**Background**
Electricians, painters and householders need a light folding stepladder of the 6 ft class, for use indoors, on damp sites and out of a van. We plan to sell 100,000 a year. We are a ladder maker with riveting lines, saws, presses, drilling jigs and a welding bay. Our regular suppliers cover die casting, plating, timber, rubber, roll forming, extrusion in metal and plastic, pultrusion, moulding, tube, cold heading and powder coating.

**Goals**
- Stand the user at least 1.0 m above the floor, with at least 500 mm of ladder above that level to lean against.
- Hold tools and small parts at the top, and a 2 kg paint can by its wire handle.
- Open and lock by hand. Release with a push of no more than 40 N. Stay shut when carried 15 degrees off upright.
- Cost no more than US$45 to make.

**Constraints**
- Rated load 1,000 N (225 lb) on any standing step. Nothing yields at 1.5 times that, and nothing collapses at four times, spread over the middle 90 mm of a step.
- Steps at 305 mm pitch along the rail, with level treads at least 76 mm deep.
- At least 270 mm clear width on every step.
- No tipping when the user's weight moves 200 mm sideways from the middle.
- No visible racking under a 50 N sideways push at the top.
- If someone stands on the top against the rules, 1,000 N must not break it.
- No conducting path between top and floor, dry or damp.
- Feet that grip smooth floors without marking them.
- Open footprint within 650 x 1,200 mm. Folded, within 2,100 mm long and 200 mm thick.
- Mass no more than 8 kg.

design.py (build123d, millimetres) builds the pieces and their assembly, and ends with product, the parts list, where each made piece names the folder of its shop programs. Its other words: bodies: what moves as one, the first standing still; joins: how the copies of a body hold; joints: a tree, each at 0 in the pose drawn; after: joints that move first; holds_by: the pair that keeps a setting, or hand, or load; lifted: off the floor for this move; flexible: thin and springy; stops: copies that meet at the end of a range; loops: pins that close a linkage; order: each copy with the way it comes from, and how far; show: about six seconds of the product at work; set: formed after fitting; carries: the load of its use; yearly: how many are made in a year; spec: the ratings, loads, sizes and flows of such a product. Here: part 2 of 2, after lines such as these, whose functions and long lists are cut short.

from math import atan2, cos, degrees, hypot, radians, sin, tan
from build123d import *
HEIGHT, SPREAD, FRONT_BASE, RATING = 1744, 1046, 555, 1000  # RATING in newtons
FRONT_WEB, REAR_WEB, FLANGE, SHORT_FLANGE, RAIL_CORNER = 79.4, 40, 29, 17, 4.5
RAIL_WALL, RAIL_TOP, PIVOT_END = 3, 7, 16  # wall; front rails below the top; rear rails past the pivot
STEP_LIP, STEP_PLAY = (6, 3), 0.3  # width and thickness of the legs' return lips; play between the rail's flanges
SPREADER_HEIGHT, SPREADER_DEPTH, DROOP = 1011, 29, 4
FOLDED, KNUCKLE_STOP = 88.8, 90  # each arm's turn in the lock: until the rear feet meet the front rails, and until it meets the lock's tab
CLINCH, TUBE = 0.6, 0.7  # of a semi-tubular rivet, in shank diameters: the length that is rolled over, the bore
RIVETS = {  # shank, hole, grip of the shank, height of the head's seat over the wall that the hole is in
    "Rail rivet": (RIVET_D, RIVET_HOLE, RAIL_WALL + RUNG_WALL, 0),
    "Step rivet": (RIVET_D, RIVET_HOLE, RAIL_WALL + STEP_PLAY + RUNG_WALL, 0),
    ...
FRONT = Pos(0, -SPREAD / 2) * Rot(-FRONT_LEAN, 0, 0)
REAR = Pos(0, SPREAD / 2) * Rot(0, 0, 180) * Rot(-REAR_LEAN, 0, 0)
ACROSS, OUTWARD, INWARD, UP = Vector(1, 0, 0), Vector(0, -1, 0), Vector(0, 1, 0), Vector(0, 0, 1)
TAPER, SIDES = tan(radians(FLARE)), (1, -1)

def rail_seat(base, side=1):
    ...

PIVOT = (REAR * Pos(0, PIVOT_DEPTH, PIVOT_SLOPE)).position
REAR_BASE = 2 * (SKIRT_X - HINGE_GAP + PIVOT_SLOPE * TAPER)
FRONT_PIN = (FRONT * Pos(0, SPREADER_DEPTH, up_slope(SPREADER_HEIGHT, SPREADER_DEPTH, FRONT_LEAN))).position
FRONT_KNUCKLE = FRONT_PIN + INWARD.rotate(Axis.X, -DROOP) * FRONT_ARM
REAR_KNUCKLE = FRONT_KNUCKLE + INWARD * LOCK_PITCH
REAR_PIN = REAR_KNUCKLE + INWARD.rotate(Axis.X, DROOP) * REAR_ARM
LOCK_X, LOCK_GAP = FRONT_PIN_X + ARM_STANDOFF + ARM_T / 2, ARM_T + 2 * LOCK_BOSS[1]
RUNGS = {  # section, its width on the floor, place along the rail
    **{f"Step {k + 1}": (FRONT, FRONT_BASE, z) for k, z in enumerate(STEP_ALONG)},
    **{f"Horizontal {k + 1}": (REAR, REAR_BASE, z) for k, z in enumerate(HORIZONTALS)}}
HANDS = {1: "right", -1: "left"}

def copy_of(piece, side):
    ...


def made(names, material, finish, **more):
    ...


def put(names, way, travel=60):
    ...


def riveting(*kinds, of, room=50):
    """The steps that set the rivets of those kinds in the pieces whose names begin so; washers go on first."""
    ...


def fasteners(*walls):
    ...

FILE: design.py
def frame_steps(end, section, rungs, *plates):
    """Rungs between the rails, then each side's foot brace, knee brace and plates from within."""
    steps = [{"put": [f"{end} rail left-1"]}, put([f"{name}-1" for name in RUNGS if name.startswith(rungs)], ACROSS), put(f"{end} rail right-1", ACROSS)]
    for s in SIDES:
        foot = f"{end} foot {HANDS[s]}"
        steps += [{"group": foot, "steps": [{"put": [f"{foot}-1"]}, put(copy_of(f"{end} pad", s), -UP, 20)]},
                  {"put": [f"@{foot}"], "path": [ACROSS * -s * 40, Plane(section).y_dir * (STEP_LIP[0] + 1), -UP * 100]},
                  *[{"put": [copy_of(name, s)], "path": [ACROSS * -s * 40, -UP * 100]} for name in (f"{end} knee brace", *plates)]]
    return steps + riveting("Rail", "Step", "Foot", "Rear", "Knee", "Strut", of=(f"{end} rail", rungs))

def hinge_steps(s):
    """The washer is fed up between rail and backing plate, and the pivot goes through it."""
    web = Plane(REAR * rail_seat(REAR_BASE, -s))
    return [put(copy_of("Pivot washer", s), (-web.y_dir - web.z_dir * 3).normalized()), put(copy_of("Hinge pivot", s), web.x_dir * -s)]


def spreader_steps(s):
    lock = copy_of("Spreader lock", s)
    arms = [put(copy_of(f"{end} spreader arm", s), way.rotate(Axis.X, DROOP * way.Y), 40) for end, way in (("Front", OUTWARD), ("Rear", INWARD))]
    return {"group": f"spreader {HANDS[s]}", "steps": [{"put": [lock]}, *arms, *riveting("Lock", of=lock)]}


def stock_rivet(name):
    """The stock size that leaves a full clinch past the grip."""
    d, _, grip, _ = RIVETS[name]
    return f"semi-tubular rivet {d} x {round(grip + CLINCH * d)}, oval head, steel"


PIVOT_STEPS = riveting("Spreader", of=("Front rail", "Rear rail"))
REAR_PIECES = ("Rear rail", "Rear foot", "Rear pad", "Rear knee brace", "Hinge plate", "Catch strap")

product = {
    "name": "Fibreglass stepladder, 6 ft",
    "yearly": 100000,
    "pieces": {
        **made([f"{end} rail {hand}" for end in ("Front", "Rear") for hand in HANDS.values()], "PBT-GF30", "#00997a plastic"),  # pultruded glass-fibre polyester
        **made(["Cap"] + [f"{end} foot {hand}" for end in ("Front", "Rear") for hand in HANDS.values()], "PP", "#fbd206 plastic"),
        **made(RUNGS, "aluminium 6061-T6", "aluminium"),
        **made(["Front knee brace", "Rear knee brace"], "structural steel S355", "zinc steel"),
        **made(["Backing plate", "Hinge plate"], "galvanised steel DX51D", "zinc steel"),
        # Spreaders and their rivets are zinc plated and passivated yellow; "bronze" names only the colour
        **made(["Front spreader arm", "Rear spreader arm"], "structural steel S355", "bronze"),
        **made(["Spreader lock"], "steel DC01", "bronze"),
        **made(["Front pad", "Rear pad", "Catch strap"], "rubber", "black rubber"),
        **made(["Hinge pivot"], "cold-heading steel C10C", "zinc steel", set=True),
        **made(["Spreader pivot"], "cold-heading steel C10C", "bronze", set=True),
        **{name: {"bought": stock_rivet(name), "material": "zinc steel", "finish": "bronze" if name == "Lock rivet" else "zinc steel", "set": True}
           for name in ("Rail rivet", "Step rivet", "Foot rivet", "Cap rivet", "Lock rivet")},
        **{name: {"bought": f"blind rivet {size}, dome, aluminium", "material": "aluminium", "finish": "aluminium", "set": True} for name, size in (
            ("Rear blind rivet", "4.8 x 10"), ("Foot blind rivet", "4.8 x 12"), ("Knee blind rivet", "4.8 x 8"), ("Strut blind rivet", "4.8 x 10"))},
        "Washer": {"bought": "large or penny washer ISO7093 M5, 15 x 1, zinc steel", "material": "zinc steel", "finish": "zinc steel"},
        "Pivot washer": {"bought": "ISO7089 M6"},
        "Disc spring": {"bought": "disc spring DIN 2093 A, 12.5 x 6.2 x 0.7, 660 N", "material": "spring steel 51CrV4", "finish": "bronze", "flexible": True}},
    "bodies": {
        "front": ["Cap-1"],
        "rear": [copy_of(piece, s) for piece in REAR_PIECES for s in SIDES] + [f"{name}-1" for name in RUNGS if "Horizontal" in name]
        + fasteners("Rear rail", "Horizontal"),
        **{f"{end} arms": [copy_of(f"{end.title()} spreader arm", s) for s in SIDES] for end in ("front", "rear")},
        "locks": [copy_of("Spreader lock", s) for s in SIDES] + fasteners("Spreader lock")},
    "joins": [[copy_of(f"{end} pad", s), copy_of(f"{end} foot", s), "snap"] for end in ("Front", "Rear") for s in SIDES],
    "joints": [
        {"name": "fold", "type": "hinge", "on": "front", "moves": "rear", "at": PIVOT, "axis": -ACROSS, "lifted": True},
        {"name": "front arm", "type": "hinge", "on": "front", "moves": "front arms", "at": FRONT_PIN - ACROSS * LOCK_X, "axis": ACROSS},
        # The disc springs on the lock rivets make the knuckles stiff: that keeps the locks down. The catch straps keep the folded ladder shut.
        # Either knuckle can turn from the roof to the tab while the other stays straight.
        *[{"name": name, "type": "hinge", "on": on, "moves": moves, "at": at - ACROSS * LOCK_X, "axis": -ACROSS,
           "range": [0, KNUCKLE_STOP], "after": {other: 0}, "lifted": True, "holds_by": pair} for name, on, moves, at, other, pair in (
            ("front knuckle", "front arms", "locks", FRONT_KNUCKLE, "rear knuckle", ["Lock rivet-3", "Front spreader arm-2"]),
            ("rear knuckle", "locks", "rear arms", REAR_KNUCKLE, "front knuckle", ["Lock rivet-4", "Rear spreader arm-2"]))]],
    "loops": [{"between": ["rear arms", "rear"], "at": REAR_PIN - ACROSS * LOCK_X, "axis": ACROSS}],
    "stops": [{"joint": f"{end.lower()} knuckle", "at": at, "between": [f"{end} spreader arm-2", "Spreader lock-2"]}
              for end in ("Front", "Rear") for at in (0, KNUCKLE_STOP)],
    "order": [
        *frame_steps("Front", FRONT, "Step"), *[put(copy_of("Backing plate", s), ACROSS * s) for s in SIDES], put("Cap-1", UP, 100), *riveting("Cap", of="Front rail", room=FLANGE - RAIL_WALL),
        {"group": "rear section", "steps": frame_steps("Rear", REAR, "Horizontal", "Hinge plate")},
        put("@rear section", -UP, 60), *[step for s in SIDES for step in hinge_steps(s)],
        *[step for step in PIVOT_STEPS if "Washer" in step["put"][0]],
        *[step for s in SIDES for step in (spreader_steps(s), put(f"@spreader {HANDS[s]}", ACROSS * s))],
        *[put(copy_of("Catch strap", s), ACROSS * s) for s in SIDES],
        *[step for step in PIVOT_STEPS if "Washer" not in step["put"][0]]],
    "show": [{"move": {"front knuckle": angle, "rear knuckle": angle}, "seconds": 3} for angle in (FOLDED, 0)],
    "carries": [{"on": ["Step 4-1"], "newtons": RATING}],
    "spec": {"size": [FRONT_BASE, SPREAD, HEIGHT], "grams": 6900,
             "loads": [{"on": f"Step {number}-1", "newtons": RATING, "way": -UP} for number in (1, 2)]},
}
